**Background**

A rental firm hires out automation modules to factories that set up short production runs. Its customers often need one compact pneumatic unit that moves a gripper in and out along an axis and turns it about the same axis. The units are refitted every few weeks by different people, get knocked, and run with badly set throttles. They work indoors, in dry and slightly dusty air. This is a premium product: long service counts for more than first cost.

**Goals**

- Stroke 40 mm and swing 270°, each free of the other, also at both ends of the stroke.
- 25 mm bore class, as in the firm's other cylinders.
- At 6 bar: 5 N m at the tool, and at least 150 N in either direction (pressure times area).
- Payload up to 6 kg on the axis, in any mounting position. Speeds up to 500 mm/s and 1,080°/s.
- Customers set both end angles from outside with hand tools, read them without instruments, and trim them to within a degree.
- A 3 mm hose or cable can pass along the axis to the tool.
- All seals can be changed with hand tools between hires.

**Constraints**

- 1,500 units a year.
- At most 2 kg. With all its travel, and without hoses, the unit stays within 100 mm diameter and 360 mm length.
- Filtered air, 2.5 to 8 bar, through M5 fittings. Supply hoses must not move with the tool.
- Mounting: a 30 mm locating bore in the customer's plate, and M5 hammer nuts for profile slot 6 (11.5 x 5.8 x 3.2 mm).
- Tool: 13 mm bore with a 5 mm key to DIN 6885, and an M5 thread on the axis for its screw or fitting.
- The customer's drop-in T-slot switches, 5 mm wide, must detect both ends of the stroke.

---

**What the tool asks of the air**

The hardest stroke is lifting 6 kg. At 6 bar that takes 60 N of at least 150 N, so thrust is not critical. Stopping is: with about 0.27 kg of rod and piston, 6 kg at 500 mm/s carries 0.78 J. The swivel has to give 5 N m at 6 bar, and its structure has to hold whatever the same motor gives at 8 bar.

The 25 mm bore leaves the rod diameter to choose. A 16 mm rod leaves 290 mm² in front of the piston, or 174 N at 6 bar. An 18 mm rod would leave 236 mm² and 142 N, which is too little.

**One rod for two motions**

A rotary motor on the rod's end would add to the moving mass and drag its hoses along. Turning the whole cylinder would move the hoses too. So both motors stand still on one axis, with the swivel motor behind the cylinder. One rod runs through both: round in front of the piston, and 8 mm square behind it, where it slides through the motor's hollow shaft.

The rod is 297 mm long with a 4.2 mm bore for the hose. Its rear end stands 11.5 mm behind the shaft even at full stroke, so the hose can always be reached. Retracted, it reaches 40 mm further back.

**270 degrees inside 100 mm**

A rack and pinion is the obvious rival. On a 20 mm pitch circle, 270° takes 47 mm of rack. Rack and travel together fill 94 mm, which leaves 6 mm for two pistons and two end walls. Two vanes would double the torque, but two partitions hold each vane under 180°.

That leaves one vane in a chamber 62 mm in diameter and 26 mm long, round a 27 mm hub. At 6 bar it gives 0.6 x 26 x (31² - 13.5²) / 2 = 6.1 N m, and at 8 bar 8.1 N m. Seal drag, estimated at 1 N m, comes off that.

Vane and partition are glass-filled PA6 with a TPU lip moulded round the edge. Each lip narrows to 0.3 mm and is squeezed 0.25 mm, which limits drag. The chamber's mouths have no chamfer, because air would pass the lips there. Where the two housings meet, the spigot's end is the only seat and the outer rims stand 0.15 mm apart, so the screws close the seam in the chamber wall.

**A square that slides under torque**

The shaft is hardened 42CrMo4. Eight teeth drive it from the vane, and one is cut down so that vane and stop lever fit only in line. At its 14 mm neck, with an 11.2 mm bore, 8 N m gives 25 MPa in shear, and a stop hit of 23 N m gives 72 MPa.

An oil-filled sintered bush, 15 mm long, passes the torque to the rod. Pressure peaks at the flats' edges: 3 x 5,000 / (4 x 15 x 3.55²) = 20 MPa. Once pressed in, the bush leaves the rod 0.02 mm of clearance and 0.3° of play; an easier 0.06 mm would cost about 1°. That the rod slides freely at 0.02 mm is to be tested.

In front, the rod runs in a bronze sleeve. With the unit horizontal, 60 N at the tool key loads the sleeve's bearing with 60 x 190.5 / 97.5 = 117 N.

**Landing without locking the swivel**

A fixed end stop would rub against a turning piston. The piston therefore lands on TPU rings that can turn with it: the rear one on the motor shaft, the front one on the bronze sleeve, which has its own ball bearing. All three bearings are 61804, 20 x 32 x 7 mm.

Each ring is 13 mm long and should take about 0.8 J in 3.2 mm, an estimate still to be tested, as so long a ring could fold. That would just cover 6 kg at 500 mm/s (0.78 J). Straight down, the weight adds 63 x 0.0032 = 0.20 J, which leaves 6 kg about 440 mm/s. A ring of half the length would take 0.4 J, and hold 6 kg to 350 mm/s even on the level (0.38 J). Fully in, the shoulder at the end of the rod's square is 8.4 mm from the bush, so the ring acts before metal does.

**Stops that a hirer can move**

The vane must not act as the stop. A steel lever on the shaft meets two blocks that slide round a groove beside an engraved scale. The scale runs round the ring's rim, because on its face the screws would break the marks. It is numbered every 30°, counted from the ports, and a line on the lever's tip points to it. One M4 screw clamps each block. At 5 kN, with friction of 0.2 and a radius of 23 mm, it holds 23 N m against the motor's 8.1 N m. A harder hit slips the block instead of breaking it, except at the full swing. There the nut already stands against the ring, and what nut, ring and lever bear has to be worked out.

An M10 x 1 sleeve trims the angle. At 29.5 mm radius, one turn is 1.9°. A TPU buffer covers the sleeve's end. A land in the groove stops the clamp nuts at the full 270°, before the vane can reach the partition.

**Making 1,500 a year**

The housings, flange and scale ring are turned from 6061. Their bores need machining anyway, and this volume would hardly repay casting dies. Barrel and front cover start as 6063 extrusions, which give the slots, and in the barrel the air ducts, along their length. Cross holes are drilled while the walls are thick, before the bores are opened. Where a seal has to pass a hole or a step in these bores, it meets a 20° ramp.

Lever and stop blocks are investment cast in 42CrMo4. The rod is stainless 420, turned, hardened and ground. The piston is turned from 6061 and crimped into the rod's groove. Bearings, O-rings, piston seals, wiper, magnet, key, circlips and screws are bought.

**Hoses, assembly and service**

All four ports are in fixed housings. A duct in the barrel carries air to the front, so no hose moves. There is no wiring: a ring magnet in the piston is there to work the customer's switches.

Assembly starts with the shaft in the front housing. Vane, partition and rear housing follow, then flange and barrel. Rod, sleeve and cover go in from the front. Scale ring, lever and stops close the rear.

For service, the key and four cover screws come out, and cover, sleeve and rod can be drawn forwards. To reach the vane, the lever, the barrel with its flange and the rear housing have to come off as well. Shafts with bush, square seal and front bearing, and rods with piston, are stocked as spares that hand tools can swap.

**Check against the brief**

- Stroke 40 mm: met, 56 mm between the rings less the 16 mm piston. Swing 270°: to be tested, as it counts on the air squeezing each buffer 0.5 mm; at first touch it is about 268°.
- Swing free at both stroke ends: met. Stroke free of the swing: missed while the tool holds full torque, because the bush then drags on the rod.
- 25 mm bore: met.
- 5 N m at 6 bar: to be tested; it holds only if seal drag stays within about 1 N m, which is also the estimate.
- 150 N either way: met, 256 N out and 174 N in.
- 6 kg, 500 mm/s and 1,080°/s: missed as a combination. Straight down, full load is limited to about 440 mm/s, and full swivel speed is limited to about 14 kg cm² (0.25 J). On any slope steeper than about 5° down, 6 kg also has to stay below 500 mm/s, as its weight then adds more than the 0.02 J to spare. On the level, 6 kg at 500 mm/s brings 0.78 J to a ring that should take 0.8 J, which is to be tested, like the speeds themselves.
- End angles: setting met. Reading met, with the eye square over the lever's tip: its line points to a numbered scale, marked every 2° without a gap. Half a turn trims about 1°. Bush and lever together give the tool 0.3 + 0.5 = 0.8° of play, so holding it within a degree is to be tested, together with the bush's clearance.
- 3 mm hose: met, 4.2 mm bore.
- Seals changed with hand tools: met, for two of them only by exchange. The square seal lies behind a pressed bush and is changed with the shaft, and one O-ring lies inside the crimped piston and is changed with the rod. The lips of vane and partition are changed together with their cores.
- 1,500 a year: the processes suit it; cost is not costed.
- Mass: met, 1.76 kg.
- Size: met, about 91 mm across the stop sleeves and 337 mm with travel.
- Air: M5 ports and fixed hoses met; tightness at 8 bar to be tested. Full payload at 2.5 bar: missed. The inward pull is then 290 x 0.25 = 72 N, too little to lift 6 kg against an estimated 20 N of seal drag.
- Long service in dusty air: not shown. A wiper guards the front, but at the rear only the square seal keeps dust from the bush. Bush, seals and lips need an endurance test.
- Mounting and tool faces: sizes met, with a 30 mm nose, a 13 mm seat with 5 mm key and M5 thread, and slots 6.2 mm wide at the mouth and 13 mm inside. Nose and seat are drawn at nominal size, so their clearance fits still have to be set. The T-slot lips are only 1.5 mm thick, so the hammer nuts' tightening torque is to be tested.
- Switches: 5 mm wide, they fit the slots' 5.1 mm mouths; the magnet's field is to be tested.

Weak spots remain. The lever's teeth add about half a degree to the rod's play. Full torque at the tool adds an estimated 210 N of drag in the bush, so the rod should not be pulled in against it. Outward, 256 - 210 = 46 N is left, too little to lift 6 kg. A stop hit at 23 N m raises the bush's edge pressure to about 90 MPa, so badly set throttles wear it first. Whether it bears that, and the harder hits possible at full swing, must be worked out before release; if not, it has to be longer or stronger. The lever swings in the open, so the unit needs its machine's guard.

**What comes next**

Three points hold up the release.

1. Cover lever and stops with a clear cap, which the model below doesn't have. The stops can stand anywhere on the circle and reach out 45 mm, so behind the housing nothing is free to take the cap's screws. A collar for them has to be worked out on the rear housing, close beside the air ports; 100 mm leaves 4.5 mm a side.
2. Test that the rod slides in the bush at 0.02 mm, that the damping rings take their 0.8 J without folding, and that the buffers take 0.25 J. Work out whether the bush bears a stop hit of 23 N m, and whether bush, nut, ring and lever bear the harder hits possible at full swing.
3. Ask the buyer: are 5 kg at 2.5 bar, 14 kg cm² at 1,080°/s and 440 mm/s with 6 kg straight down enough, and may the stroke wait while the tool holds full torque?

design.py (build123d, millimetres) builds the pieces and their assembly, and ends with product, the parts list, where each made piece names the folder of its shop programs. Part 1 of 2:

FILE: design.py
"""Pneumatic swivel-linear unit: a 25 mm cylinder and a 270 degree vane motor on one rod."""
import math

from build123d import *


# Pieces on the unit's axis have Z along it, toward the tool, and X toward the ports.
# Angles run from the ports, clockwise as seen from behind. A station (..._AT) is measured from the rear face.
# A turned contour is a list of (diameter, z), or (diameter, z, edge): a chamfer, or a radius if negative.
# A groove is (root diameter, from z, to z).

# ---- Fits
PILOT_PLAY = 0.04  # on the diameter of every spigot
EDGE, LEAD_IN = 0.3, 0.5
SEAL_RAMP, BORE_RELIEF, COVER_RELIEF = 20, 0.5, 0.4  # a seal meets no step but a ramp of this angle and depth

# ---- The stack of housings
HOUSING_D, RING_D = 83, 80
RING_L, REAR_L, FRONT_L, FLANGE_L, BARREL_L, COVER_L, NOSE_L = 12, 16.5, 15.5, 12, 80, 23, 25.5
FRONT_AT = RING_L + REAR_L
FLANGE_AT = FRONT_AT + FRONT_L
BARREL_AT = FLANGE_AT + FLANGE_L
COVER_AT = BARREL_AT + BARREL_L
AXIS_HEIGHT = HOUSING_D / 2

# ---- Motion
STROKE, SWING = 40, 270
LEVER_ANGLE = 195  # lever and vane point the same way
RIGHT_STOP_ANGLE, LEFT_STOP_ANGLE = 148, 205

# ---- Bearings 61804-2RS
BEARING_BORE, BEARING_D, BEARING_W = 20, 32, 7
INNER_RING_D, OUTER_RING_BORE = 23, 29
BEARING_RELIEF_D, SHAFT_WAY_D = 28, 20.6
PRESS_SEAT_D = BEARING_D - 0.015  # N7 for the rear bearing
REAR_BEARING_AT = 1
SLEEVE_BEARING_AT = 148.5
BEARING_PLAY = 0.15  # +-0.1 beside each trapped outer ring, so that the screwed faces close first; the air holds the ring on its shoulder

# ---- Scale ring and the groove for the stops
RING_BORE, BOSS_D, LIP_T = 50, 40.5, 5
UNDERCUT_D, RING_PILOT_D, GROOVE_FLOOR = 35.6, 56, 10.5
NUT_WAY_D, LAND_TOP, LAND_RELIEF_W = 55.6, 10.3, 4  # a land in the clamp nuts' way ends the stops' travel
RING_NECK_D, RING_NECK_L, NOTCH_DEPTH = 78.4, 1.2, 2
RING_SCREW_R, RING_SCREW_ANGLES = 35.5, range(30, 360, 60)
RING_SCREW_SEAT = 3.5
DOWEL_R, DOWEL_D, DOWEL_L, DOWEL_OUT = 35.5, 3, 16, 1.5
DOWEL_IN = DOWEL_L - DOWEL_OUT - RING_L
DOWEL_SEAT_D, DOWEL_HOLE_D = DOWEL_D - 0.03, DOWEL_D + 0.05
TICK_DEPTH, TICK_SHORT, TICK_LONG = 0.2, 1.6, 3.2
TICK_ANGLES, NUMBER_ANGLES = range(40, 321, 2), range(60, 301, 30)  # round the rim, where no screw breaks the marks
NUMBER_AT, DIGIT_W, DIGIT_H, DIGIT_PITCH, DIGIT_LINE = 5.6, 1.2, 2.4, 2, 0.35
BARS = [(0, 1), (1, 0.5), (1, -0.5), (0, -1), (-1, -0.5), (-1, 0.5), (0, 0)]  # the middles of a digit's seven bars, in half widths and half heights
DIGITS = ["012345", "12", "01346", "01236", "1256", "02356", "023456", "012", "0123456", "012356"]  # the bars of 0 to 9

# ---- Vane motor
CHAMBER_AT, CHAMBER_D, CHAMBER_W, CHAMBER_CORNER, HUB_D = 27.5, 62, 26, 3, 27
JOINT_D, JOINT_L, GLAND_D, GLAND_L = 65, 4, 67.3, 2.1
JOINT_GAP = 0.15  # the rims stand apart: the spigot's end is the only seat, so the screws shut the seam in the chamber's wall
JOINT_DOWEL_ANGLE = 110  # it lines up the halves before the partition's pegs enter
FRONT_BOSS_D, FRONT_BOSS_L = 38, 6.8
HOUSING_SCREW_R = 36.5
HOUSING_SCREW_ANGLES, FLANGE_SCREW_ANGLES = (45, 135, 225, 315), (90, 180, 270)  # a long screw at 0 passes all three
HOUSING_SCREW_SEAT, FLANGE_SCREW_SEAT = 9, 7.5
WEB_T, GUSSET_T, DRAFT = 4.5, 3, 0.6
VANE_GAP = 0.5  # between the hard cores and the chamber's walls
SEAL_BED_W, SEAL_T = 1.8, 1.5  # each seal has a bed in its core
LIP_W, LIP_H, LIP_CREST, SQUEEZE = 1, 1.1, 0.3, 0.25  # only the lip's narrow crest rubs; its round corners lead it into the chamber
GATE_LAND_L, GATE_W, GATE_H = 4, 1.1, 1.6  # at the tip the bed runs out to one side, and is gated there, clear of the lip
VANE_ROOT_W, VANE_TIP_W, WEDGE_FOOT_W, WEDGE_HEAD_W = 12.4, 9, 4.6, 15
PEG_R = (CHAMBER_D + HUB_D) / 4  # where the air's force on the partition acts
PEG_Y, PEG_D, PEG_L, PEG_HOLE_D, PEG_HOLE_L, RIB_T = 4.3, 4, 2, 4.25, 2.3, 2.8

# ---- Air ports M5 and ducts
VANE_PORT_AT, VANE_PORT_ANGLE, CYLINDER_PORT_AT, CYLINDER_PORT_ANGLE = 21.5, 20, 50, 25
SPOT_D, SPOT_R = 9, 40.8
PLUG_D, PLUG_H, PLUG_L, PLUG_SOCKET = 8.2, 1.8, 4.5, 3
WASHER_T, WASHER_SQUEEZED = 0.6, 0.5
PORT_THREAD_L, VANE_PORT_L, CYLINDER_PORT_L, NOZZLE_D = 5.5, 7, 16.5, 2
DUCT_X, DUCT_Y, DUCT_D, DUCT_SEAL_D, DUCT_SEAL_L = 23, 12.5, 3, 5, 0.78
REAR_FEED_AT, FRONT_FEED_AT, FEED_L, FEED_SINK = 62, 141.9, 50, 2.5  # two cross drillings from the underside, each with a sunk plug

# ---- Barrel and cover
BARREL_W, BARREL_CORNER, BORE_D, NOSE_D = 55, 7.5, 25, 30
CHANNEL_W, CHANNEL_FLOOR = 18, 20.5
SLOT_Y, SLOT_MOUTH, SLOT_W, SLOT_LIP, SLOT_FLOOR = 4.7, 5.1, 6.4, 1.2, 16.2  # for T-slot cylinder switches of the drop-in kind, 5 wide
TEE_MOUTH, TEE_W, TEE_LIP, TEE_DEPTH = 6.2, 13, 1.5, 6  # profile slot 6: M5 hammer nuts, 11.5 x 5.8 x 3.2, drop in through the mouth and turn
COVER_GROOVE = 1
CORNER_SCREW_PITCH, BARREL_SCREW_SEAT, COVER_SCREW_SEAT = 38, 5.5, 15
SPIGOT_D, SPIGOT_L = 29, 3
COLLAR_L = SLEEVE_BEARING_AT - COVER_AT - BEARING_PLAY
WIPER_D, WIPER_L, WIPER_LIP_D, WIPER_LIP_L = 22, 3.6, 19.6, 1.4  # a closed groove for a snap-in wiper
INSERT_FLOOR, INSERT_WALL = 17.5, 1.1
INSERT_FILLET = 0.6  # inside, under its roof
SLIT_W, SLIT_H, SHUT_OFF = 2.4, 8.2, 4  # the slits beside its catches lean by the angle at which the mould's halves shut
CATCH_Z, CATCH_L, CATCH_H, CATCH_OUT = COVER_L / 2, 5, 1.5, 0.5  # in the middle, so that the insert latches either way round

# ---- Vane shaft
TEETH, TOOTH_D, ROOT_R, ROOT_CORNER = 8, 19, 7.1, 0.5
MASTER_FLAT = 9  # one tooth is cut down, so that vane and lever go on only in line with each other
SHAFT_END, TEETH_AT, SHAFT_COLLAR_D, SHAFT_BORE = -16.5, -13.3, 14, 11.2
LEVER_CLIP_BORE, LEVER_CLIP_T, LEVER_CLIP_AT = 13.4, 1, -15.1  # DIN 471 for 14 mm
NECK_AT, NECK_D, NECK_L = 39.5, 14, 2.5
RUNNING_D, SEAL_ROOT_D, SEAL_W, SHAFT_SEAL_AT = 24.7, 21.4, 2.5, 54.8  # the turning O-rings are squeezed 10 %
SQUARE_SEAL_AT, SQUARE_SEAL_D, BUSH_AT, BUSH_D, BUSH_L = 44, 14, 47, 15, 15
SEAL_WALL_T, SEAL_WALL_AF, SEAL_WALL_CORNER, SEAL_WALL_PILOT_D = 2.5, 8.5, 0.65, 8.6  # a wall with a broached square backs the square seal along the rod's flats
BUSH_GRIP_L, BUSH_LAND_D, BUSH_WAY_D = 9, 15.1, 15.4  # the bush is pressed in over its plain end
BUSH_PILOT_D, BUSH_PILOT_L = 14.9, 4  # under the bearing's seat it is free
RIBS, RIB_R, RIB_D, RIB_WAY_D = 4, 7.2, 2.8, 3  # its ribs lie in grooves of the shaft and carry the torque
SNAP_ROOT_D, SNAP_BEAD_D, SNAP_W, DAMPER_D, DAMPER_L = 19, 20, 1, 23.5, 13
DAMPER_NOTCH_W, DAMPER_NOTCH_H = 1.5, 0.7  # air gets under the seated piston through them

# ---- Rod and piston, drawn at full stroke
SQUARE_AF, SQUARE_D, ROD_D, TOOL_SEAT_D, ROD_BORE = 8, 10.7, 16, 13, 4.2
SQUARE_LEAD_IN, SQUARE_LEAD_ANGLE = 0.6, 30  # on the flats and the corners of its end
ROD_REAR, ROD_STEP, ROD_TIP = -28, 231, 269
KEY_W, KEY_L, KEY_DEPTH, KEY_AT = 5, 20, 3, 245  # DIN 6885 for a 13 mm shaft
KEYWAY_W = KEY_W - 0.03  # P9
TOOL_THREAD_L = 12  # M5
PISTON_AT, PISTON_L, PISTON_D, PISTON_BORE = 114, 16, 24.4, 12
CUP_BORE, CUP_L, CUP_GROOVE_W = 19, 3.25, 3.5  # pneumatic U-seals 25 x 19
PISTON_LAND, BAND_W, BAND_BORE, BAND_GAP, MAGNET_BORE = 1.2, 4.4, 22.5, 1.5, 18
CRIMP_BORE, CRIMP_D, CRIMP_L, CRIMP_BEAD = 11, 13.3, 1.7, 0.4
SEAT_RAMP_L, SEAT_RAMP_ROUND = 1.5, 1  # the piston's O-ring rides onto the bead, and out of the crimp groove, on rounded 19 degree ramps
ROD_FILLET = 0.5
SQUARE_END = PISTON_AT - CRIMP_L - CRIMP_BEAD - SEAT_RAMP_L
REAR_DAMPER_AT = PISTON_AT - STROKE - DAMPER_L
FRONT_DAMPER_AT = PISTON_AT + PISTON_L + DAMPER_L
SLEEVE_END, CIRCLIP_BORE, CIRCLIP_T = 176, 19, 1.2  # DIN 471

# ---- Stops: X runs outward through the sleeve, Y back along the sleeve
BLOCK_H, BLOCK_FACE, BLOCK_BACK, BLOCK_END, BLOCK_INNER_R, BLOCK_SPAN = 16, 9.5, 23, 37.5, 15, 55.5
STOP_LIMIT = 56  # the stops come no nearer to the top: there they leave the full swing, and the vane is still clear of the partition
CLAMP_R, CLAMP_ANGLE, CLAMP_SEAT = (RING_BORE + BOSS_D) / 4, 41, 10.5
TONGUE_FROM, TONGUE_H, TONGUE_PLAY = 21, 7.5, 0.25
CLAMP_HOLE_D, CLAMP_HEAD_D = 4.5, 8  # cast in
POCKET_WALL, POCKET_DEPTH, SLEEVE_BOSS_D = 1.5, 3.5, 13.4
CLAMP_NUT = (9, 9, 5)
STOP_R, STOP_D, STOP_L, STOP_OUT, STOP_SOCKET, STOP_SOCKET_L = 29.5, 10, 16.5, 30, 4, 5  # M10 x 1
LOCK_NUT_AF, LOCK_NUT_T = 13, 3
BUFFER_D, BUFFER_L, BUFFER_BORE, BUFFER_ROOM_D = 8.5, 6.5, 2.5, 11  # its head covers the sleeve's end, and has room to bulge in the block
BUFFER_STEM_D, BUFFER_SEAT, BUFFER_GROOVE = 6, 3.5, (6.6, 1.7, 2.9)
BUFFER_GIVE = 0.5  # under the motor's torque alone; the swing is reckoned to there
SLEEVE_TIP = STOP_OUT - STOP_L
STRIKE = SLEEVE_TIP - BUFFER_L
LEVER_AT, LEVER_T, LEVER_R, POINTER_DEPTH = -14, 13.5, 34.5, 0.3
EYE_R, EYE_T, LEVER_FOOT = 13, 5.5, 45  # the closed eye lies beside the bearing; the arm's foot runs on to the circlip
LEVER_TAPER = STOP_LIMIT - (360 - SWING) / 2

# ---- Screw holes: thread: (tap drill, pitch), and (clearance, counterbore)
THREADS = {3: (2.5, 0.5), 4: (3.3, 0.7), 5: (4.2, 0.8), 10: (9, 1)}
CLEAR = {3: (3.4, 6.5), 4: (4.3, 7.5), 5: (5.5, 9.5)}
RING_THREAD_L, HOUSING_THREAD_L, FLANGE_THREAD_L, CORNER_THREAD_L = 8.4, 8.2, 9.7, 11.5


def polar(r, angle):
    return r * math.cos(math.radians(angle)), r * math.sin(math.radians(angle))


def on_circle(r, angles):
    return [polar(r, a) for a in angles]


def ramp(depth, angle=SEAL_RAMP):
    return depth / math.tan(math.radians(angle))


def relief(bore, depth, z, floor):
    """A shallow groove round a bore, with ramps: a cross hole ends in it, and a seal passes the hole untouched."""
    half, foot = floor / 2, floor / 2 + ramp(depth)
    return [(bore, z - foot), (bore + 2 * depth, z - half), (bore + 2 * depth, z + half), (bore, z + foot)]


CORNER_SCREWS = [(i * CORNER_SCREW_PITCH / 2, j * CORNER_SCREW_PITCH / 2) for i, j in ((1, 1), (-1, 1), (-1, -1), (1, -1))]
SHORT_DUCT, LONG_DUCT = (DUCT_X, -DUCT_Y), (DUCT_X, DUCT_Y)
PEGS = [(PEG_R, -PEG_Y), (PEG_R, PEG_Y)]
CHAMBER_REAR, CHAMBER_FRONT = CHAMBER_AT - CHAMBER_W / 2, CHAMBER_AT + CHAMBER_W / 2 - FRONT_AT
BEARING_SEAT = REAR_BEARING_AT + BEARING_W
REAR_FACE, JOINT_DOWEL = FRONT_AT - JOINT_GAP, polar(HOUSING_SCREW_R, JOINT_DOWEL_ANGLE)

# ---- Turned contours
RING_OUTSIDE = [(RING_D, 0, 0.4), (RING_D, RING_L - RING_NECK_L), (RING_NECK_D, RING_L - RING_NECK_L), (RING_NECK_D, RING_L)]
RING_INSIDE = [(RING_BORE, 0, EDGE), (RING_BORE, LAND_TOP), (RING_PILOT_D, LAND_TOP), (RING_PILOT_D, RING_L, LEAD_IN)]

REAR_OUTSIDE = [(BOSS_D, 0, LEAD_IN), (BOSS_D, GROOVE_FLOOR), (RING_PILOT_D - PILOT_PLAY, GROOVE_FLOOR, EDGE), (RING_PILOT_D - PILOT_PLAY, RING_L),
                (HOUSING_D, RING_L, LEAD_IN), (HOUSING_D, REAR_FACE, EDGE), (JOINT_D - PILOT_PLAY, REAR_FACE), (JOINT_D - PILOT_PLAY, FRONT_AT + JOINT_L, EDGE)]
# The chamber's two mouths are honed but not chamfered: a chamfer would let the air round behind the lips.
REAR_INSIDE = [(PRESS_SEAT_D, 0, LEAD_IN), (PRESS_SEAT_D, BEARING_SEAT), (BEARING_RELIEF_D, BEARING_SEAT), (BEARING_RELIEF_D, BEARING_SEAT + 0.6),
               (SHAFT_WAY_D, BEARING_SEAT + 0.6), (SHAFT_WAY_D, CHAMBER_REAR), (CHAMBER_D, CHAMBER_REAR, -CHAMBER_CORNER), (CHAMBER_D, FRONT_AT + JOINT_L)]
REAR_UNDERCUT = (UNDERCUT_D, LIP_T, GROOVE_FLOOR)

FRONT_OUTSIDE = [(HOUSING_D, 0, EDGE), (HOUSING_D, FRONT_L, EDGE), (FRONT_BOSS_D - PILOT_PLAY, FRONT_L), (FRONT_BOSS_D - PILOT_PLAY, FRONT_L + FRONT_BOSS_L, LEAD_IN)]
FRONT_INSIDE = [(GLAND_D, 0, EDGE), (GLAND_D, GLAND_L), (JOINT_D, GLAND_L, EDGE), (JOINT_D, JOINT_L), (CHAMBER_D, JOINT_L), (CHAMBER_D, CHAMBER_FRONT, -CHAMBER_CORNER),
                (SHAFT_WAY_D, CHAMBER_FRONT), (SHAFT_WAY_D, FRONT_L - 0.6), (BEARING_RELIEF_D, FRONT_L - 0.6), (BEARING_RELIEF_D, FRONT_L),
                (BEARING_D, FRONT_L), (BEARING_D, FRONT_L + FRONT_BOSS_L, LEAD_IN)]

FLANGE_OUTSIDE = [(HOUSING_D, 0, EDGE), (HOUSING_D, FLANGE_L, LEAD_IN)]
FLANGE_INSIDE = [(FRONT_BOSS_D, 0, LEAD_IN), (FRONT_BOSS_D, BEARING_W + BEARING_PLAY), (SPIGOT_D, BEARING_W + BEARING_PLAY), (SPIGOT_D, FLANGE_L, LEAD_IN)]

BARREL_SPIGOT = [(SPIGOT_D - PILOT_PLAY, -SPIGOT_L, LEAD_IN), (SPIGOT_D - PILOT_PLAY, 0)]
BARREL_COLLAR = [(BEARING_D - PILOT_PLAY, BARREL_L), (BEARING_D - PILOT_PLAY, BARREL_L + COLLAR_L, LEAD_IN)]
REAR_FEED_Z, FRONT_FEED_Z = REAR_FEED_AT - BARREL_AT, FRONT_FEED_AT - BARREL_AT
REAR_MOUTH = [(BORE_D + 2 * BORE_RELIEF, -SPIGOT_L), (BORE_D, ramp(BORE_RELIEF) - SPIGOT_L)]
FRONT_MOUTH = [(BORE_D, BARREL_L + COLLAR_L - ramp(BORE_RELIEF)), (BORE_D + 2 * BORE_RELIEF, BARREL_L + COLLAR_L)]
REAR_RELIEF, FRONT_RELIEF = relief(BORE_D, BORE_RELIEF, REAR_FEED_Z, 4.6), relief(BORE_D, BORE_RELIEF, FRONT_FEED_Z, 2.4)
BARREL_INSIDE = REAR_MOUTH + REAR_RELIEF + FRONT_RELIEF + FRONT_MOUTH
COLLAR_SEALS = [(29.6, FRONT_FEED_Z - 5.1, FRONT_FEED_Z - 3.1), (29.6, FRONT_FEED_Z + 3.1, FRONT_FEED_Z + 5.1)]
COLLAR_AIR_WAY = (29.6, FRONT_FEED_Z - 1.5, FRONT_FEED_Z + 1.5)

COVER_OUTSIDE = [(2 * INSERT_FLOOR - 1, 0), (2 * INSERT_FLOOR - 1, COVER_L), (NOSE_D, COVER_L), (NOSE_D, COVER_L + NOSE_L, LEAD_IN)]
COVER_SEAT, WIPER_Z = SLEEVE_BEARING_AT + BEARING_W - COVER_AT, COVER_L + NOSE_L - WIPER_LIP_L - WIPER_L
COVER_AIR_WAY = relief(BEARING_D, COVER_RELIEF, FRONT_FEED_AT - COVER_AT, 4.2)
SLEEVE_WAY_END = SLEEVE_END + 1.5 - COVER_AT
COVER_INSIDE = [(BEARING_D + 2 * COVER_RELIEF, 0), (BEARING_D, ramp(COVER_RELIEF)), *COVER_AIR_WAY, (BEARING_D, COVER_SEAT), (BEARING_RELIEF_D, COVER_SEAT),
                (BEARING_RELIEF_D, COVER_SEAT + 1.6), (SHAFT_WAY_D, COVER_SEAT + 1.6), (SHAFT_WAY_D, SLEEVE_WAY_END), (WIPER_LIP_D, SLEEVE_WAY_END),
                (WIPER_LIP_D, COVER_L + NOSE_L, EDGE)]
WIPER_GROOVE = (WIPER_D, WIPER_Z, WIPER_Z + WIPER_L)

SEAT_D, CREST_D = BEARING_BORE + 0.01, BEARING_BORE - 0.01  # k5 for the located bearings; g5 on the teeth, where the rear one floats
SHOULDER_AT, RIBS_AT = FLANGE_AT + BEARING_W, BUSH_AT + BUSH_GRIP_L
LEVER_SHOULDER = LEVER_AT + LEVER_T
SEAL_WALL_AT = SQUARE_SEAL_AT - SEAL_WALL_T
SEAL_WALL_CONE = (SHAFT_BORE - SEAL_WALL_PILOT_D) / 2 * math.tan(math.radians(20))  # its back is left by the drill's point
SHAFT_OUTSIDE = [(SHAFT_COLLAR_D, SHAFT_END, EDGE), (SHAFT_COLLAR_D, TEETH_AT), (TOOTH_D - 3, TEETH_AT), (TOOTH_D, TEETH_AT + 1.2), (TOOTH_D, LEVER_SHOULDER),
                 (CREST_D, LEVER_SHOULDER + LEAD_IN), (CREST_D, NECK_AT + NECK_L / 2), (SEAT_D, NECK_AT + NECK_L / 2), (SEAT_D, SHOULDER_AT), (INNER_RING_D, SHOULDER_AT),
                 (INNER_RING_D, SHOULDER_AT + 1), (RUNNING_D, SHOULDER_AT + 1, EDGE), (RUNNING_D, REAR_DAMPER_AT, EDGE), (SNAP_BEAD_D, REAR_DAMPER_AT),
                 (SNAP_BEAD_D, REAR_DAMPER_AT + 2 * SNAP_W, EDGE)]
SHAFT_INSIDE = [(SHAFT_BORE, SHAFT_END), (SHAFT_BORE, SEAL_WALL_AT), (SEAL_WALL_PILOT_D, SEAL_WALL_AT + SEAL_WALL_CONE), (SEAL_WALL_PILOT_D, SQUARE_SEAL_AT),
                (SQUARE_SEAL_D, SQUARE_SEAL_AT), (SQUARE_SEAL_D, BUSH_AT), (BUSH_D, BUSH_AT),
                (BUSH_D, RIBS_AT - 1), (BUSH_WAY_D, RIBS_AT - 0.3), (BUSH_WAY_D, REAR_DAMPER_AT + 2 * SNAP_W, EDGE)]
SHAFT_CLIP_GROOVE = (LEVER_CLIP_BORE, LEVER_CLIP_AT - 0.1, LEVER_CLIP_AT + LEVER_CLIP_T)
SHAFT_NECK = (NECK_D, NECK_AT, NECK_AT + NECK_L)
SHAFT_SEAL = (SEAL_ROOT_D, SHAFT_SEAL_AT, SHAFT_SEAL_AT + SEAL_W)
SHAFT_SNAP = (SNAP_ROOT_D, REAR_DAMPER_AT, REAR_DAMPER_AT + SNAP_W)

ROD_SEAT_D, ROD_BODY_D, SQUARE_LEAD_L = PISTON_BORE + 0.02, ROD_D - 0.02, ramp(SQUARE_LEAD_IN, SQUARE_LEAD_ANGLE)
ROD_CRIMP_GROOVE = (CRIMP_BORE, PISTON_AT - CRIMP_L, PISTON_AT)
BEAD_RAMP, SEAT_RAMP = ([(CRIMP_BORE, z), (ROD_SEAT_D, z + SEAT_RAMP_L, -SEAT_RAMP_ROUND)] for z in (SQUARE_END, PISTON_AT))
ROD_SQUARE = [(SQUARE_D - 2 * SQUARE_LEAD_IN, ROD_REAR), (SQUARE_D, ROD_REAR + SQUARE_LEAD_L), (SQUARE_D, SQUARE_END)]
BEAD_FLANK = [(ROD_SEAT_D, PISTON_AT - CRIMP_L), (CRIMP_BORE, PISTON_AT - CRIMP_L)]  # square: the crimp bears on it
ROD_OUTSIDE = [*ROD_SQUARE, *BEAD_RAMP, *BEAD_FLANK, *SEAT_RAMP,
               (ROD_SEAT_D, PISTON_AT + PISTON_L, -ROD_FILLET), (ROD_BODY_D, PISTON_AT + PISTON_L), (ROD_BODY_D, ROD_STEP, 0.8), (TOOL_SEAT_D, ROD_STEP), (TOOL_SEAT_D, ROD_TIP, 0.8)]
ROD_INSIDE = [(ROD_BORE, ROD_REAR), (ROD_BORE, ROD_TIP)]

PISTON_OUTSIDE = [(CRIMP_D, -CRIMP_L), (CRIMP_D, 0), (PISTON_D, 0, EDGE), (PISTON_D, PISTON_L, EDGE)]
PISTON_INSIDE = [(CRIMP_BORE, -CRIMP_L), (CRIMP_BORE, 0), (PISTON_BORE, 0), (PISTON_BORE, PISTON_L, LEAD_IN)]
PISTON_SEALS = [(CUP_BORE, PISTON_LAND, PISTON_LAND + CUP_GROOVE_W), (CUP_BORE, PISTON_L - PISTON_LAND - CUP_GROOVE_W, PISTON_L - PISTON_LAND)]
PISTON_CORE_SEAL = (14.4, 12, 14)  # shuts the way along the rod
PISTON_BAND = (MAGNET_BORE, (PISTON_L - BAND_W) / 2, (PISTON_L + BAND_W) / 2)

SLEEVE_SEAT, SLEEVE_L = SLEEVE_BEARING_AT - FRONT_DAMPER_AT, SLEEVE_END - FRONT_DAMPER_AT
SLEEVE_OUTSIDE = [(SNAP_BEAD_D, -2 * SNAP_W, EDGE), (SNAP_BEAD_D, 0), (RUNNING_D, 0, EDGE), (RUNNING_D, SLEEVE_SEAT - 0.5),
                  (INNER_RING_D, SLEEVE_SEAT - 0.5), (INNER_RING_D, SLEEVE_SEAT), (SEAT_D, SLEEVE_SEAT), (SEAT_D, SLEEVE_SEAT + BEARING_W + 3),
                  (BEARING_BORE - 0.4, SLEEVE_SEAT + BEARING_W + 4), (BEARING_BORE - 0.4, SLEEVE_L, LEAD_IN)]
SLEEVE_INSIDE = [(ROD_D + 0.03, -2 * SNAP_W, EDGE), (ROD_D + 0.03, SLEEVE_L, LEAD_IN)]
SLEEVE_SNAP, SLEEVE_SEAL, ROD_SEAL = (SNAP_ROOT_D, -SNAP_W, 0), (SEAL_ROOT_D, 1.6, 1.6 + SEAL_W), (18.65, 1.8, 3.8)  # the rod's O-ring is squeezed 11 %
SLEEVE_CLIP = (CIRCLIP_BORE, SLEEVE_SEAT + BEARING_W, SLEEVE_SEAT + BEARING_W + CIRCLIP_T + 0.1)


# ---- Features that several pieces share
def half_section(outside, inside):
    """The sketch that is revolved into a turned piece."""
    points = outside + inside[::-1]
    with BuildSketch(Plane.XZ) as sketch:
        Polygon(*[(d / 2, z) for d, z, *_ in points], align=None)
        for d, z, edge in (p for p in points if len(p) == 3):
            corner = sketch.vertices().sort_by_distance((d / 2, z, 0))[0]
            chamfer(corner, edge) if edge > 0 else fillet(corner, -edge)
    return sketch.sketch


def ring(inner, outer, z0, z1):
    return revolve(half_section([(outer, z0), (outer, z1)], [(inner, z0), (inner, z1)]), Axis.Z, mode=Mode.PRIVATE)


def groove(root, z0, z1, rim=HOUSING_D):
    return ring(min(root, rim), max(root, rim), z0, z1)


def drilled(d, depth):
    """A blind hole down from the origin, with the point of a 140 degree drill."""
    tip = d / 2 * math.tan(math.radians(20))
    return revolve(half_section([(d, -depth), (d, 0)], [(0, -depth - tip), (0, 0)]), Axis.Z, mode=Mode.PRIVATE)


def drill_depth(d, thread_l):
    return thread_l + 1.5 * THREADS[d][1] + 0.1


def tapped(d, thread_l, depth=None):
    """A tapped blind hole down from the origin."""
    core, depth = THREADS[d][0], depth or drill_depth(d, thread_l)
    tip = core / 2 * math.tan(math.radians(20))
    return revolve(half_section([(core, -depth), (core, -thread_l), (d, -thread_l), (d, 0)], [(0, -depth - tip), (0, 0)]), Axis.Z, mode=Mode.PRIVATE)


def face_at(z, side):
    """Places holes in an end face that looks toward the tool (1) or the rear (-1), at the piece's own x and y."""
    return lambda points: [Pos(x, y, z) * Rot(0 if side > 0 else 180, 0, 0) for x, y in points]


def radial(r, angle, z):
    """A place on a circle round the axis, with its Z pointing outward."""
    return Rot(0, 0, angle) * Pos(r, 0, z) * Rot(0, 90, 0)


def spot_face():
    return revolve(half_section([(SPOT_D, 0), (SPOT_D, 2)], [(0, 0), (0, 2)]), Axis.Z, mode=Mode.PRIVATE)


def feed_hole():
    """A cross drilling down from the origin, with the seat and thread for its plug."""
    return [ring(0, SPOT_D, -FEED_SINK, 0), tapped(5, FEED_SINK + PORT_THREAD_L, FEED_L)]


def tooth_gaps():
    """The right-angled gaps between the shaft's teeth."""
    with BuildSketch() as gap:
        Polygon((ROOT_R, 0), (ROOT_R + 4, -4), (ROOT_R + 4, 4), align=None)
        fillet(gap.vertices().sort_by(Axis.X)[0], ROOT_CORNER)
    with BuildSketch() as gaps:
        with PolarLocations(0, TEETH):
            add(gap.sketch)
    return gaps.sketch


def toothed_hole(tip_r, root_r, outer_r):
    """The outline of a hub's toothed hole, with the shaft's cut-down tooth on X."""
    half_gap = (math.sqrt(2 * outer_r**2 - root_r**2) - root_r) / 2
    gap = [(root_r + half_gap, -half_gap), (tip_r, root_r - tip_r), (tip_r, tip_r - root_r), (root_r + half_gap, half_gap)]
    points = []
    for k in range(TEETH):
        points.append(polar(outer_r, k * 360 / TEETH))
        points += [tuple(Vector(p).rotate(Axis.Z, (k + 0.5) * 360 / TEETH))[:2] for p in gap]
    (x0, y0), (x1, y1), flat = *points[1:3], MASTER_FLAT + 0.15
    y = y0 + (y1 - y0) * (flat - x0) / (x1 - x0)
    return [(flat, y), *points[2:-1], (flat, -y)]


def body_outline(top, side):
    """The square section with cut corners: top is the path across the port side, side the path across the other three."""
    half, flat = BARREL_W / 2, BARREL_W / 2 - BARREL_CORNER
    points = []
    for k, path in enumerate((top, side, side, side)):
        path = [(x, -y) for x, y in path] + path[::-1]
        points += [tuple(Vector(p).rotate(Axis.Z, 90 * k))[:2] for p in [(half, -flat), *path, (half, flat)]]
    return [(round(x, 3), round(y, 3)) for x, y in points]


TOP = BARREL_W / 2
SLOT_ROOF = CHANNEL_FLOOR - SLOT_LIP
SWITCH_SLOT = [(CHANNEL_FLOOR, SLOT_MOUTH), (SLOT_ROOF, SLOT_MOUTH), (SLOT_ROOF, SLOT_W), (SLOT_FLOOR, SLOT_W)]
BARREL_OUTLINE = body_outline(
    [(TOP, CHANNEL_W / 2), (CHANNEL_FLOOR, CHANNEL_W / 2), *[(x, SLOT_Y + w / 2) for x, w in SWITCH_SLOT], *[(x, SLOT_Y - w / 2) for x, w in SWITCH_SLOT[::-1]]],
    [(TOP, TEE_MOUTH / 2), (TOP - TEE_LIP, TEE_MOUTH / 2), (TOP - TEE_LIP, TEE_W / 2), (TOP - TEE_DEPTH, TEE_W / 2)])
COVER_OUTLINE = body_outline([(TOP, CHANNEL_W / 2), (INSERT_FLOOR, CHANNEL_W / 2)], [(TOP, TEE_MOUTH / 2), (TOP - COVER_GROOVE, TEE_MOUTH / 2)])


# ---- Housings
def tick_length(angle):
    return TICK_SHORT if angle % 10 else TICK_LONG


def number_strokes(value):
    """The cutter for a number on the rim, upright when the tool points up."""
    digits = str(value)
    with BuildSketch() as sketch:
        for k, digit in enumerate(digits):
            for bar in DIGITS[int(digit)]:
                u, v = BARS[int(bar)]
                with Locations(((k - (len(digits) - 1) / 2) * DIGIT_PITCH + u * DIGIT_W / 2, v * DIGIT_H / 2)):
                    if u:
                        Rectangle(DIGIT_LINE, DIGIT_H / 2 + DIGIT_LINE)
                    else:
                        Rectangle(DIGIT_W + DIGIT_LINE, DIGIT_LINE)
    return extrude(sketch.sketch, amount=1, dir=(0, 0, 1), mode=Mode.PRIVATE)


NUT_LIMIT = STOP_LIMIT - CLAMP_ANGLE
LAND_RELIEF_Y = (CLAMP_NUT[1] - LAND_RELIEF_W) / 2


def make_scale_ring():
    with BuildPart() as part:
        revolve(half_section(RING_OUTSIDE, RING_INSIDE), Axis.Z)
        with BuildSketch(Plane.XY.offset(LIP_T)):  # the clamp nuts' way ends at two flat faces
            Circle(NUT_WAY_D / 2)
            x, y = polar(RING_D, NUT_LIMIT)
            dx, dy = polar(LAND_RELIEF_Y, NUT_LIMIT - 90)
            Polygon((LAND_RELIEF_Y / math.sin(math.radians(NUT_LIMIT)), 0), (x + dx, -y - dy), (x + dx, y + dy), align=None, mode=Mode.SUBTRACT)
            with Locations(*[Rot(0, 0, side * NUT_LIMIT) * Pos(RING_BORE / 2, -side * LAND_RELIEF_Y) for side in (-1, 1)]):
                SlotCenterToCenter(NUT_WAY_D - RING_BORE, LAND_RELIEF_W)
        extrude(amount=RING_L - LIP_T, mode=Mode.SUBTRACT)
        with Locations(*face_at(0, -1)(on_circle(RING_SCREW_R, RING_SCREW_ANGLES))):
            CounterBoreHole(CLEAR[3][0] / 2, CLEAR[3][1] / 2, RING_SCREW_SEAT)
        chamfer(part.edges().filter_by(GeomType.CIRCLE).filter_by(lambda e: abs(e.radius - CLEAR[3][1] / 2) < 0.01).group_by(Axis.Z)[0], EDGE)
        with Locations((DOWEL_R, 0)):
            Hole(DOWEL_HOLE_D / 2)
        with BuildSketch():  # the notch that marks the partition's side
            with Locations((RING_D / 2, 0)):
                RegularPolygon(NOTCH_DEPTH, 4)
        extrude(amount=RING_L, mode=Mode.SUBTRACT)
        ticks = []
        for angle in TICK_ANGLES:
            with BuildSketch(Plane.XY, mode=Mode.PRIVATE) as vee:
                with Locations((RING_D / 2, 0)):
                    RegularPolygon(TICK_DEPTH, 4)
            ticks.append(extrude(vee.sketch, amount=tick_length(angle), dir=(0, 0, 1), mode=Mode.PRIVATE).rotate(Axis.Z, angle))
        add(ticks, mode=Mode.SUBTRACT)
        numbers = [radial(RING_D / 2 - TICK_DEPTH, angle, NUMBER_AT) * Rot(0, 0, 90) * number_strokes(angle) for angle in NUMBER_ANGLES]
        add(numbers, mode=Mode.SUBTRACT)
    return part.part


def make_rear_housing():
    with BuildPart() as part:
        revolve(half_section(REAR_OUTSIDE, REAR_INSIDE), Axis.Z)
        add(groove(*REAR_UNDERCUT), mode=Mode.SUBTRACT)
        ring_thread, housing_thread = tapped(3, RING_THREAD_L), tapped(4, HOUSING_THREAD_L)
        dowel_hole, joint_dowel_hole = drilled(DOWEL_SEAT_D, DOWEL_IN + 0.8), drilled(DOWEL_SEAT_D, DOWEL_L / 2 + 0.8)
        peg_hole = ring(0, PEG_HOLE_D, -PEG_HOLE_L, 0)
        port = [spot_face(), tapped(5, PORT_THREAD_L, VANE_PORT_L), drilled(NOZZLE_D, SPOT_R - CHAMBER_D / 2 + 1)]
        with Locations(*face_at(RING_L, -1)(on_circle(RING_SCREW_R, RING_SCREW_ANGLES))):
            add(ring_thread, mode=Mode.SUBTRACT)
        with Locations(*face_at(RING_L, -1)([(DOWEL_R, 0)])):
            add(dowel_hole, mode=Mode.SUBTRACT)
        with Locations(*face_at(REAR_FACE, 1)(on_circle(HOUSING_SCREW_R, (0, *HOUSING_SCREW_ANGLES)))):
            add(housing_thread, mode=Mode.SUBTRACT)
        with Locations(*face_at(REAR_FACE, 1)([JOINT_DOWEL])):
            add(joint_dowel_hole, mode=Mode.SUBTRACT)
        with Locations(*face_at(CHAMBER_REAR, 1)(PEGS)):
            add(peg_hole, mode=Mode.SUBTRACT)
        with Locations(*[radial(SPOT_R, side * VANE_PORT_ANGLE, VANE_PORT_AT) for side in (-1, 1)]):
            add(port, mode=Mode.SUBTRACT)
    return part.part


def make_front_housing():
    with BuildPart() as part:
        revolve(half_section(FRONT_OUTSIDE, FRONT_INSIDE), Axis.Z)
        flange_thread, peg_hole = tapped(4, FLANGE_THREAD_L), ring(0, PEG_HOLE_D, -PEG_HOLE_L, 0)
        dowel_hole = drilled(DOWEL_HOLE_D, DOWEL_L / 2 + 1)
        with Locations(*face_at(0, -1)([JOINT_DOWEL])):
            add(dowel_hole, mode=Mode.SUBTRACT)
        with Locations(*face_at(FRONT_L, 1)(on_circle(HOUSING_SCREW_R, HOUSING_SCREW_ANGLES))):
            CounterBoreHole(CLEAR[4][0] / 2, CLEAR[4][1] / 2, FRONT_L - HOUSING_SCREW_SEAT)
        with Locations((HOUSING_SCREW_R, 0)):
            Hole(CLEAR[4][0] / 2)
        with Locations(*face_at(FRONT_L, 1)(on_circle(HOUSING_SCREW_R, FLANGE_SCREW_ANGLES))):
            add(flange_thread, mode=Mode.SUBTRACT)
        with Locations(*face_at(CHAMBER_FRONT, -1)(PEGS)):
            add(peg_hole, mode=Mode.SUBTRACT)
    return part.part


def make_port_flange():
    with BuildPart() as part:
        revolve(half_section(FLANGE_OUTSIDE, FLANGE_INSIDE), Axis.Z)
        port = [spot_face(), tapped(5, PORT_THREAD_L, CYLINDER_PORT_L)]
        duct = [ring(0, DUCT_SEAL_D, -DUCT_SEAL_L, 0), drilled(DUCT_D, BARREL_AT - CYLINDER_PORT_AT + 1)]
        with Locations(*face_at(FLANGE_L, 1)(on_circle(HOUSING_SCREW_R, (0, *FLANGE_SCREW_ANGLES)))):
            CounterBoreHole(CLEAR[4][0] / 2, CLEAR[4][1] / 2, FLANGE_L - FLANGE_SCREW_SEAT)
        with Locations(*face_at(0, -1)(CORNER_SCREWS)):
            CounterBoreHole(CLEAR[5][0] / 2, CLEAR[5][1] / 2, BARREL_SCREW_SEAT)
        with Locations(*[radial(SPOT_R, side * CYLINDER_PORT_ANGLE, CYLINDER_PORT_AT - FLANGE_AT) for side in (-1, 1)]):
            add(port, mode=Mode.SUBTRACT)
        with Locations(*face_at(FLANGE_L, 1)([SHORT_DUCT, LONG_DUCT])):
            add(duct, mode=Mode.SUBTRACT)
    return part.part


def make_barrel():
    with BuildPart() as part:
        with BuildSketch():
            Polygon(*BARREL_OUTLINE, align=None)
            Circle(BORE_D / 2 + 1, mode=Mode.SUBTRACT)
            with Locations(SHORT_DUCT, LONG_DUCT):
                Circle(DUCT_D / 2, mode=Mode.SUBTRACT)
        extrude(amount=BARREL_L)
        revolve(half_section(BARREL_SPIGOT + BARREL_COLLAR, BARREL_INSIDE), Axis.Z)
        add([groove(*g) for g in (*COLLAR_SEALS, COLLAR_AIR_WAY)], mode=Mode.SUBTRACT)
        corner_thread, rear_feed, front_feed = tapped(5, CORNER_THREAD_L), feed_hole(), drilled(NOZZLE_D, 5)
        with Locations(*face_at(0, -1)(CORNER_SCREWS), *face_at(BARREL_L, 1)(CORNER_SCREWS)):
            add(corner_thread, mode=Mode.SUBTRACT)
        with Locations(Location((-TOP, -DUCT_Y, REAR_FEED_Z), (0, -90, 0))):
            add(rear_feed, mode=Mode.SUBTRACT)
        with Locations(*[radial(BEARING_D / 2, angle, FRONT_FEED_Z) for angle in (0, 180)]):
            add(front_feed, mode=Mode.SUBTRACT)
    return part.part


CATCH_CUTTER_D, CATCH_GROOVE = 10, 0.6


def make_front_cover():
    with BuildPart() as part:
        with BuildSketch():
            Polygon(*COVER_OUTLINE, align=None)
        extrude(amount=COVER_L)
        chamfer(part.edges().filter_by(Plane.XY), EDGE)
        Hole(BEARING_D / 2 + 0.7)
        revolve(half_section(COVER_OUTSIDE, COVER_INSIDE), Axis.Z)
        add(groove(*WIPER_GROOVE, rim=WIPER_LIP_D - 1), mode=Mode.SUBTRACT)
        seal_seat, duct, feed = ring(0, DUCT_SEAL_D, -DUCT_SEAL_L, 0), drilled(DUCT_D, FRONT_FEED_AT - COVER_AT + 1), feed_hole()
        with Locations(*face_at(COVER_L, 1)(CORNER_SCREWS)):
            CounterBoreHole(CLEAR[5][0] / 2, CLEAR[5][1] / 2, COVER_L - COVER_SCREW_SEAT)
            CounterSinkHole(CLEAR[5][1] / 2, CLEAR[5][1] / 2 + EDGE, 2 * EDGE, 90)
        with Locations(*face_at(0, -1)([SHORT_DUCT, LONG_DUCT])):
            add(seal_seat, mode=Mode.SUBTRACT)
        with Locations(*face_at(0, -1)([LONG_DUCT])):
            add(duct, mode=Mode.SUBTRACT)
        with Locations(Location((-TOP, DUCT_Y, FRONT_FEED_AT - COVER_AT), (0, -90, 0))):
            add(feed, mode=Mode.SUBTRACT)
            CounterSinkHole(SPOT_D / 2, SPOT_D / 2 + EDGE, 2 * EDGE, 90)
        with BuildSketch(Plane.YZ.offset(INSERT_FLOOR)):  # undercuts for the insert's catches
            with Locations((0, CATCH_Z)):
                RectangleRounded(CHANNEL_W + 2 * CATCH_GROOVE, CATCH_L + CATCH_CUTTER_D - 2, CATCH_CUTTER_D / 2)
        extrude(amount=CATCH_H, mode=Mode.SUBTRACT)
    return part.part


INSERT_H, INSERT_W, INSERT_PARTING = TOP - INSERT_FLOOR, CHANNEL_W - 0.3, CATCH_H - 0.5


def insert_block():
    with BuildPart() as part:
        with BuildSketch():
            Rectangle(INSERT_W, COVER_L)
        extrude(amount=INSERT_PARTING)
        extrude(part.faces().sort_by(Axis.Z)[-1], amount=INSERT_H - INSERT_PARTING, taper=DRAFT)
    return part.part


def insert_slits():
    """The slits that free the two catches."""
    with BuildPart() as part:
        with BuildSketch(Plane.YZ):
            with Locations(*[(side * (CATCH_L + SLIT_W) / 2, 0) for side in (-1, 1)]):
                Trapezoid(SLIT_W, SLIT_H, 90 - SHUT_OFF, align=(Align.CENTER, Align.MIN))
        extrude(amount=CHANNEL_W, both=True)
    return part.part


def make_insert():
    """Z is up from the floor of its channel, Y along the unit."""
    with BuildPart() as part:
        add(insert_block())
        with BuildSketch():
            RectangleRounded(INSERT_W - 2 * INSERT_WALL, COVER_L - 2 * INSERT_WALL, 0.8)
        extrude(amount=INSERT_H - INSERT_WALL, taper=DRAFT, mode=Mode.SUBTRACT)
        fillet(part.faces().filter_by(Plane.XY).sort_by(Axis.Z)[-2].edges(), INSERT_FILLET)
        with BuildSketch(Plane.XZ):
            wall, tip = INSERT_W / 2, INSERT_W / 2 + CATCH_OUT
            Polygon((wall - 0.5, 0), (wall, 0), (tip, INSERT_PARTING), (tip, CATCH_H - 0.15), (wall - 0.5, CATCH_H - 0.15), align=None)
            mirror(about=Plane.YZ)
        extrude(amount=(CATCH_L + SLIT_W) / 2, both=True)
        add(insert_slits(), mode=Mode.SUBTRACT)
    return part.part


# ---- Vane motor. Vane and partition have their origin in the middle of the chamber.
def chamber_room(inset, inner_d, draft=DRAFT):
    """The chamber, smaller by inset, with draft from its middle plane."""
    half, slope = CHAMBER_W / 2 - inset, 2 * math.tan(math.radians(draft))
    outer_d, corner = CHAMBER_D - 2 * inset, inset - CHAMBER_CORNER
    outside = [(outer_d - half * slope, -half, corner), (outer_d, 0), (outer_d - half * slope, half, corner)]
    return revolve(half_section(outside, [(inner_d + half * slope, -half), (inner_d, 0), (inner_d + half * slope, half)]), Axis.Z, mode=Mode.PRIVATE)


def blade(r0, r1, w0, w1, length, draft=DRAFT):
    """A radial plate along X, w0 to w1 wide, with draft from the middle plane."""
    with BuildPart() as plate:
        for z in (-length / 2, 0, length / 2):
            less = abs(z) * math.tan(math.radians(draft))
            with BuildSketch(Plane.XY.offset(z)):
                Polygon((r0 + less, less - w0 / 2), (r1 - less, less - w1 / 2), (r1 - less, w1 / 2 - less), (r0 + less, w0 / 2 - less), align=None)
        loft(ruled=True)
    return plate.part


HUB_L = CHAMBER_W - 2 * SEAL_T
HUB_END_D = HUB_D - HUB_L * math.tan(math.radians(DRAFT))
VANE_HOLE = toothed_hole(ROOT_R + 1.4, ROOT_R + 0.16, BEARING_BORE / 2 + 0.2)
HUB_SEAL_BORE = SHAFT_WAY_D + 0.6


def seal_slab():
    """The radial plane in which a seal runs round its core."""
    return blade(HUB_D / 2 - 1.5, CHAMBER_D / 2 + 2, SEAL_BED_W, SEAL_BED_W, CHAMBER_W + 2, draft=-DRAFT)


def gate_land():
    """The side of the web's tip that the seal's bed covers."""
    web = blade(HUB_D / 2, CHAMBER_D / 2 + 1, WEB_T, WEB_T, CHAMBER_W)
    side = Box(2 * GATE_LAND_L, WEB_T, 2 * CHAMBER_W, align=(Align.MIN, Align.MAX, Align.CENTER), mode=Mode.PRIVATE)
    return web & side.moved(Pos(CHAMBER_D / 2 - GATE_LAND_L, 0, 0))


def seal_lip(inner_d):
    """A lip that narrows to its crest. Its outline has no draft, so that it is squeezed evenly all round."""
    with BuildPart() as lip:
        for y, back in ((-LIP_W / 2, LIP_H), (-LIP_CREST / 2, 0), (LIP_CREST / 2, 0), (LIP_W / 2, LIP_H)):
            out = SQUEEZE - back
            with BuildSketch(Plane.XZ.offset(y)) as outline:
                with Locations((inner_d / 2 + back, 0)):
                    Rectangle((CHAMBER_D - inner_d) / 2 + out - back, CHAMBER_W + 2 * out, align=(Align.MIN, Align.CENTER))
                fillet(outline.vertices().group_by(Axis.X)[-1], CHAMBER_CORNER + out)
        loft(ruled=True)
    return lip.part


def make_vane():
    tip, hub = CHAMBER_D / 2, HUB_D / 2
    with BuildPart() as part:
        add(blade(hub - 2, tip + 1, WEB_T, WEB_T, CHAMBER_W))
        add(blade(math.sqrt(hub**2 - VANE_ROOT_W**2 / 4) - 0.3, tip - 3, VANE_ROOT_W, VANE_TIP_W, GUSSET_T))
        add(chamber_room(VANE_GAP, HUB_D - 6), mode=Mode.INTERSECT)
        add((seal_slab() + gate_land()).cut(chamber_room(SEAL_T, HUB_D - 6)), mode=Mode.SUBTRACT)
        add([ring(0, HUB_END_D, z, z + SEAL_T) for z in (-CHAMBER_W / 2, HUB_L / 2)], mode=Mode.SUBTRACT)
        revolve(half_section([(HUB_END_D, -HUB_L / 2), (HUB_D, 0), (HUB_END_D, HUB_L / 2)], [(0, -HUB_L / 2), (0, HUB_L / 2)]), Axis.Z)
        flare = 1 + (HUB_D - HUB_END_D) / (2 * ROOT_R)  # the toothed hole has draft toward both ends
        for z, size in ((-HUB_L / 2, flare), (0, 1), (HUB_L / 2, flare)):
            with BuildSketch(Plane.XY.offset(z)):
                Polygon(*[(x * size, y * size) for x, y in VANE_HOLE], align=None)
        loft(ruled=True, mode=Mode.SUBTRACT)
    return part.part


def make_vane_seal():
    with BuildPart() as part:
        add([seal_slab(), gate_land()])
        add(chamber_room(VANE_GAP, HUB_D - 3), mode=Mode.INTERSECT)
        add(seal_lip(HUB_SEAL_BORE).cut(ring(0, HUB_END_D - LIP_CREST, -CHAMBER_W, CHAMBER_W)))
        add(chamber_room(SEAL_T, HUB_D - 6), mode=Mode.SUBTRACT)
        bed, crest = CHAMBER_W / 2 - VANE_GAP, CHAMBER_W / 2 + SQUEEZE
        for side in (-1, 1):  # a bed and a lip ring on each end of the hub
            inside = [(HUB_SEAL_BORE, HUB_L / 2), (HUB_SEAL_BORE, bed), (HUB_END_D - 1.6 * LIP_W, bed), (HUB_END_D - 2 * LIP_CREST, crest)]
            revolve(half_section([(HUB_END_D, side * HUB_L / 2), (HUB_END_D, side * crest)], [(d, side * z) for d, z in inside]), Axis.Z)
    return part.part


def make_partition():
    tip, hub = CHAMBER_D / 2, HUB_D / 2
    rib_w = 2 * PEG_Y + RIB_T
    with BuildPart() as part:
        add(blade(hub - 1, tip + 1, WEB_T, WEB_T, CHAMBER_W))
        add(blade(hub - 1, tip + 1, WEDGE_FOOT_W, WEDGE_HEAD_W, GUSSET_T))
        add(blade(PEG_R - RIB_T / 2, PEG_R + RIB_T / 2, rib_w, rib_w, CHAMBER_W))
        add(chamber_room(VANE_GAP, HUB_D + 2 * VANE_GAP), mode=Mode.INTERSECT)
        add((seal_slab() + gate_land()).cut(chamber_room(SEAL_T, HUB_D + 2 * SEAL_T)), mode=Mode.SUBTRACT)
        end = CHAMBER_W / 2 + PEG_L
        waist = PEG_D + 2 * end * math.tan(math.radians(DRAFT))
        peg = revolve(half_section([(PEG_D, -end, EDGE), (waist, 0), (PEG_D, end, EDGE)], [(0, -end), (0, end)]), Axis.Z, mode=Mode.PRIVATE)
        with Locations(*PEGS):
            add(peg)
    return part.part


def make_partition_seal():
    with BuildPart() as part:
        add([seal_slab(), gate_land()])
        add(chamber_room(VANE_GAP, HUB_D + 2 * VANE_GAP), mode=Mode.INTERSECT)
        add(seal_lip(HUB_END_D - 2 * SQUEEZE))
        add(chamber_room(SEAL_T, HUB_D + 2 * SEAL_T), mode=Mode.SUBTRACT)
    return part.part

def seal_wall_hole():
    """The rod's way through the wall behind the square seal: a square with cut corners, in line with the grooves for the bush's ribs."""
    half, flat = SEAL_WALL_AF / 2, SEAL_WALL_AF / 2 - SEAL_WALL_CORNER
    return [tuple(Vector(half, y).rotate(Axis.Z, 180 / TEETH + 90 * k))[:2] for k in range(4) for y in (-flat, flat)]


def make_vane_shaft():
    """Z is the station; a gap between two teeth lies on X."""
    with BuildPart() as part:
        revolve(half_section(SHAFT_OUTSIDE, SHAFT_INSIDE), Axis.Z)
        add([groove(*g) for g in (SHAFT_CLIP_GROOVE, SHAFT_NECK, SHAFT_SEAL, SHAFT_SNAP)], mode=Mode.SUBTRACT)
        extrude(Pos(0, 0, SHAFT_END) * tooth_gaps(), amount=NECK_AT + NECK_L / 2 - SHAFT_END, dir=(0, 0, 1), mode=Mode.SUBTRACT)
        with BuildSketch(Plane.XY.offset(SHAFT_END)):
            with PolarLocations(MASTER_FLAT, 1, -180 / TEETH):
                Rectangle(4, 6, align=(Align.MIN, Align.CENTER))
        extrude(amount=NECK_AT + NECK_L / 2 - SHAFT_END, mode=Mode.SUBTRACT)
        with BuildSketch(Plane.XY.offset(RIBS_AT - 0.3)):
            with PolarLocations(RIB_R, RIBS, 180 / TEETH):
                Circle(RIB_WAY_D / 2)
        extrude(amount=BUSH_L, mode=Mode.SUBTRACT)
        with BuildSketch(Plane.XY.offset(SEAL_WALL_AT)):
            Polygon(*seal_wall_hole(), align=None)
        extrude(amount=SEAL_WALL_T, mode=Mode.SUBTRACT)
    return part.part


BUSH_AF, BUSH_CORNER, BUSH_PRESS_D = SQUARE_AF + 0.02, 0.5, BUSH_D + 0.04  # across flats once pressed in: the square has 0.3 degrees of play
BUSH_NOTCH_W, BUSH_NOTCH_H = 2.8, 1.2  # two lugs of the seal lie in it, and keep the two squares in line


def ribbed_outline():
    with BuildSketch() as sketch:
        Circle(BUSH_LAND_D / 2)
        with PolarLocations(RIB_R, RIBS):
            Circle(RIB_D / 2)
    return sketch.sketch


def make_square_bush(pilot=BUSH_PILOT_D, grip=BUSH_PRESS_D):
    with BuildPart() as part:
        lead_in = [(BUSH_LAND_D - 1.4, 0), (BUSH_LAND_D - 0.6, 0.4), (pilot, 0.4)]  # each chamfer ends in a flat for the punch
        steps = [(pilot, BUSH_PILOT_L), (grip, BUSH_PILOT_L)] if grip > pilot else []
        revolve(half_section(lead_in + steps + [(grip, BUSH_GRIP_L), (0, BUSH_GRIP_L)], [(0, 0)]), Axis.Z)
        extrude(ribbed_outline().moved(Pos(0, 0, BUSH_GRIP_L)), amount=BUSH_L - BUSH_GRIP_L)
        with BuildSketch():
            RectangleRounded(BUSH_AF, BUSH_AF, BUSH_CORNER)
        extrude(amount=BUSH_L, mode=Mode.SUBTRACT)
        for z, wider in ((BUSH_L - 0.7, 0.15), (BUSH_L, 0.65)):  # the funnel that finds the rod
            with BuildSketch(Plane.XY.offset(z)):
                RectangleRounded(BUSH_AF + 2 * wider, BUSH_AF + 2 * wider, BUSH_CORNER + wider)
        loft(ruled=True, mode=Mode.SUBTRACT)
        with BuildSketch(Plane.YZ):
            Trapezoid(BUSH_NOTCH_W, BUSH_NOTCH_H, 80, align=(Align.CENTER, Align.MIN))
        extrude(amount=BUSH_D, both=True, mode=Mode.SUBTRACT)
    return part.part


SQUARE_SEAL_L, SQUARE_SEAL_EDGE = BUSH_AT - SQUARE_SEAL_AT - 0.4, 0.9  # only the band between the chamfers rubs
SQUARE_SEAL_OVER, SQUARE_SEAL_TIGHT = 0.45, 0.25  # across: in the shaft, and on the rod
LUG_R, LUG_L, LUG_W, LUG_H = 5.3, 1.4, BUSH_NOTCH_W - 0.4, 1.4


def make_square_seal():
    with BuildPart() as part:
        d, edge = SQUARE_SEAL_D + SQUARE_SEAL_OVER, SQUARE_SEAL_EDGE
        revolve(half_section([(d, 0, edge), (d, SQUARE_SEAL_L, edge)], [(0, 0), (0, SQUARE_SEAL_L)]), Axis.Z)
        for z, wider in ((0, 0.6), (edge, -SQUARE_SEAL_TIGHT), (SQUARE_SEAL_L - edge, -SQUARE_SEAL_TIGHT), (SQUARE_SEAL_L, 0.6)):
            with BuildSketch(Plane.XY.offset(z)):
                Rectangle(SQUARE_AF + wider, SQUARE_AF + wider)
                Circle((SQUARE_D + wider) / 2, mode=Mode.INTERSECT)
        loft(ruled=True, mode=Mode.SUBTRACT)
        with BuildSketch(Plane.XY.offset(SQUARE_SEAL_L)):
            with PolarLocations(LUG_R, 2):
                Rectangle(LUG_L, LUG_W)
        extrude(amount=LUG_H, taper=3)
    return part.part


def make_damping_ring():
    with BuildPart() as part:
        revolve(half_section([(DAMPER_D, 0), (DAMPER_D, DAMPER_L, EDGE)], [(SNAP_ROOT_D, 0), (SNAP_ROOT_D, SNAP_W), (SNAP_BEAD_D, SNAP_W), (SNAP_BEAD_D, DAMPER_L)]), Axis.Z)
        with BuildSketch(Plane.XY.offset(DAMPER_L)):
            with PolarLocations(SNAP_BEAD_D / 2, 4, 45):
                Rectangle(4, DAMPER_NOTCH_W)
        extrude(amount=-DAMPER_NOTCH_H, mode=Mode.SUBTRACT)
    return part.part


# ---- Cylinder
def make_rod():
    """Z is the station at full stroke."""
    with BuildPart() as part:
        revolve(half_section(ROD_OUTSIDE, ROD_INSIDE), Axis.Z)
        add(ring(0, 5, ROD_TIP - TOOL_THREAD_L, ROD_TIP), mode=Mode.SUBTRACT)
        with BuildSketch(Plane.XY.offset(ROD_REAR)):
            Circle(ROD_D / 2)
            Rectangle(SQUARE_AF, SQUARE_AF, mode=Mode.SUBTRACT)
        extrude(amount=SQUARE_END - ROD_REAR, mode=Mode.SUBTRACT)
        for plane in (Plane.XZ, Plane.YZ):
            with BuildSketch(plane):
                flat = SQUARE_AF / 2
                Polygon((flat - SQUARE_LEAD_IN, ROD_REAR), (flat, ROD_REAR), (flat, ROD_REAR + SQUARE_LEAD_L), align=None)
                mirror(about=Plane.YZ)
            extrude(amount=SQUARE_AF, both=True, mode=Mode.SUBTRACT)
        with BuildSketch(Plane.YZ.offset(TOOL_SEAT_D / 2 - KEY_DEPTH)):
            with Locations((0, KEY_AT)):
                SlotOverall(KEY_L, KEYWAY_W, rotation=90)
        extrude(amount=KEY_W, mode=Mode.SUBTRACT)
    return part.part


def make_piston(outside=PISTON_OUTSIDE, inside=PISTON_INSIDE):
    with BuildPart() as part:
        revolve(half_section(outside, inside), Axis.Z)
        add([groove(*g) for g in (*PISTON_SEALS, PISTON_BAND)], mode=Mode.SUBTRACT)
        add(groove(*PISTON_CORE_SEAL, rim=PISTON_BORE), mode=Mode.SUBTRACT)
    return part.part
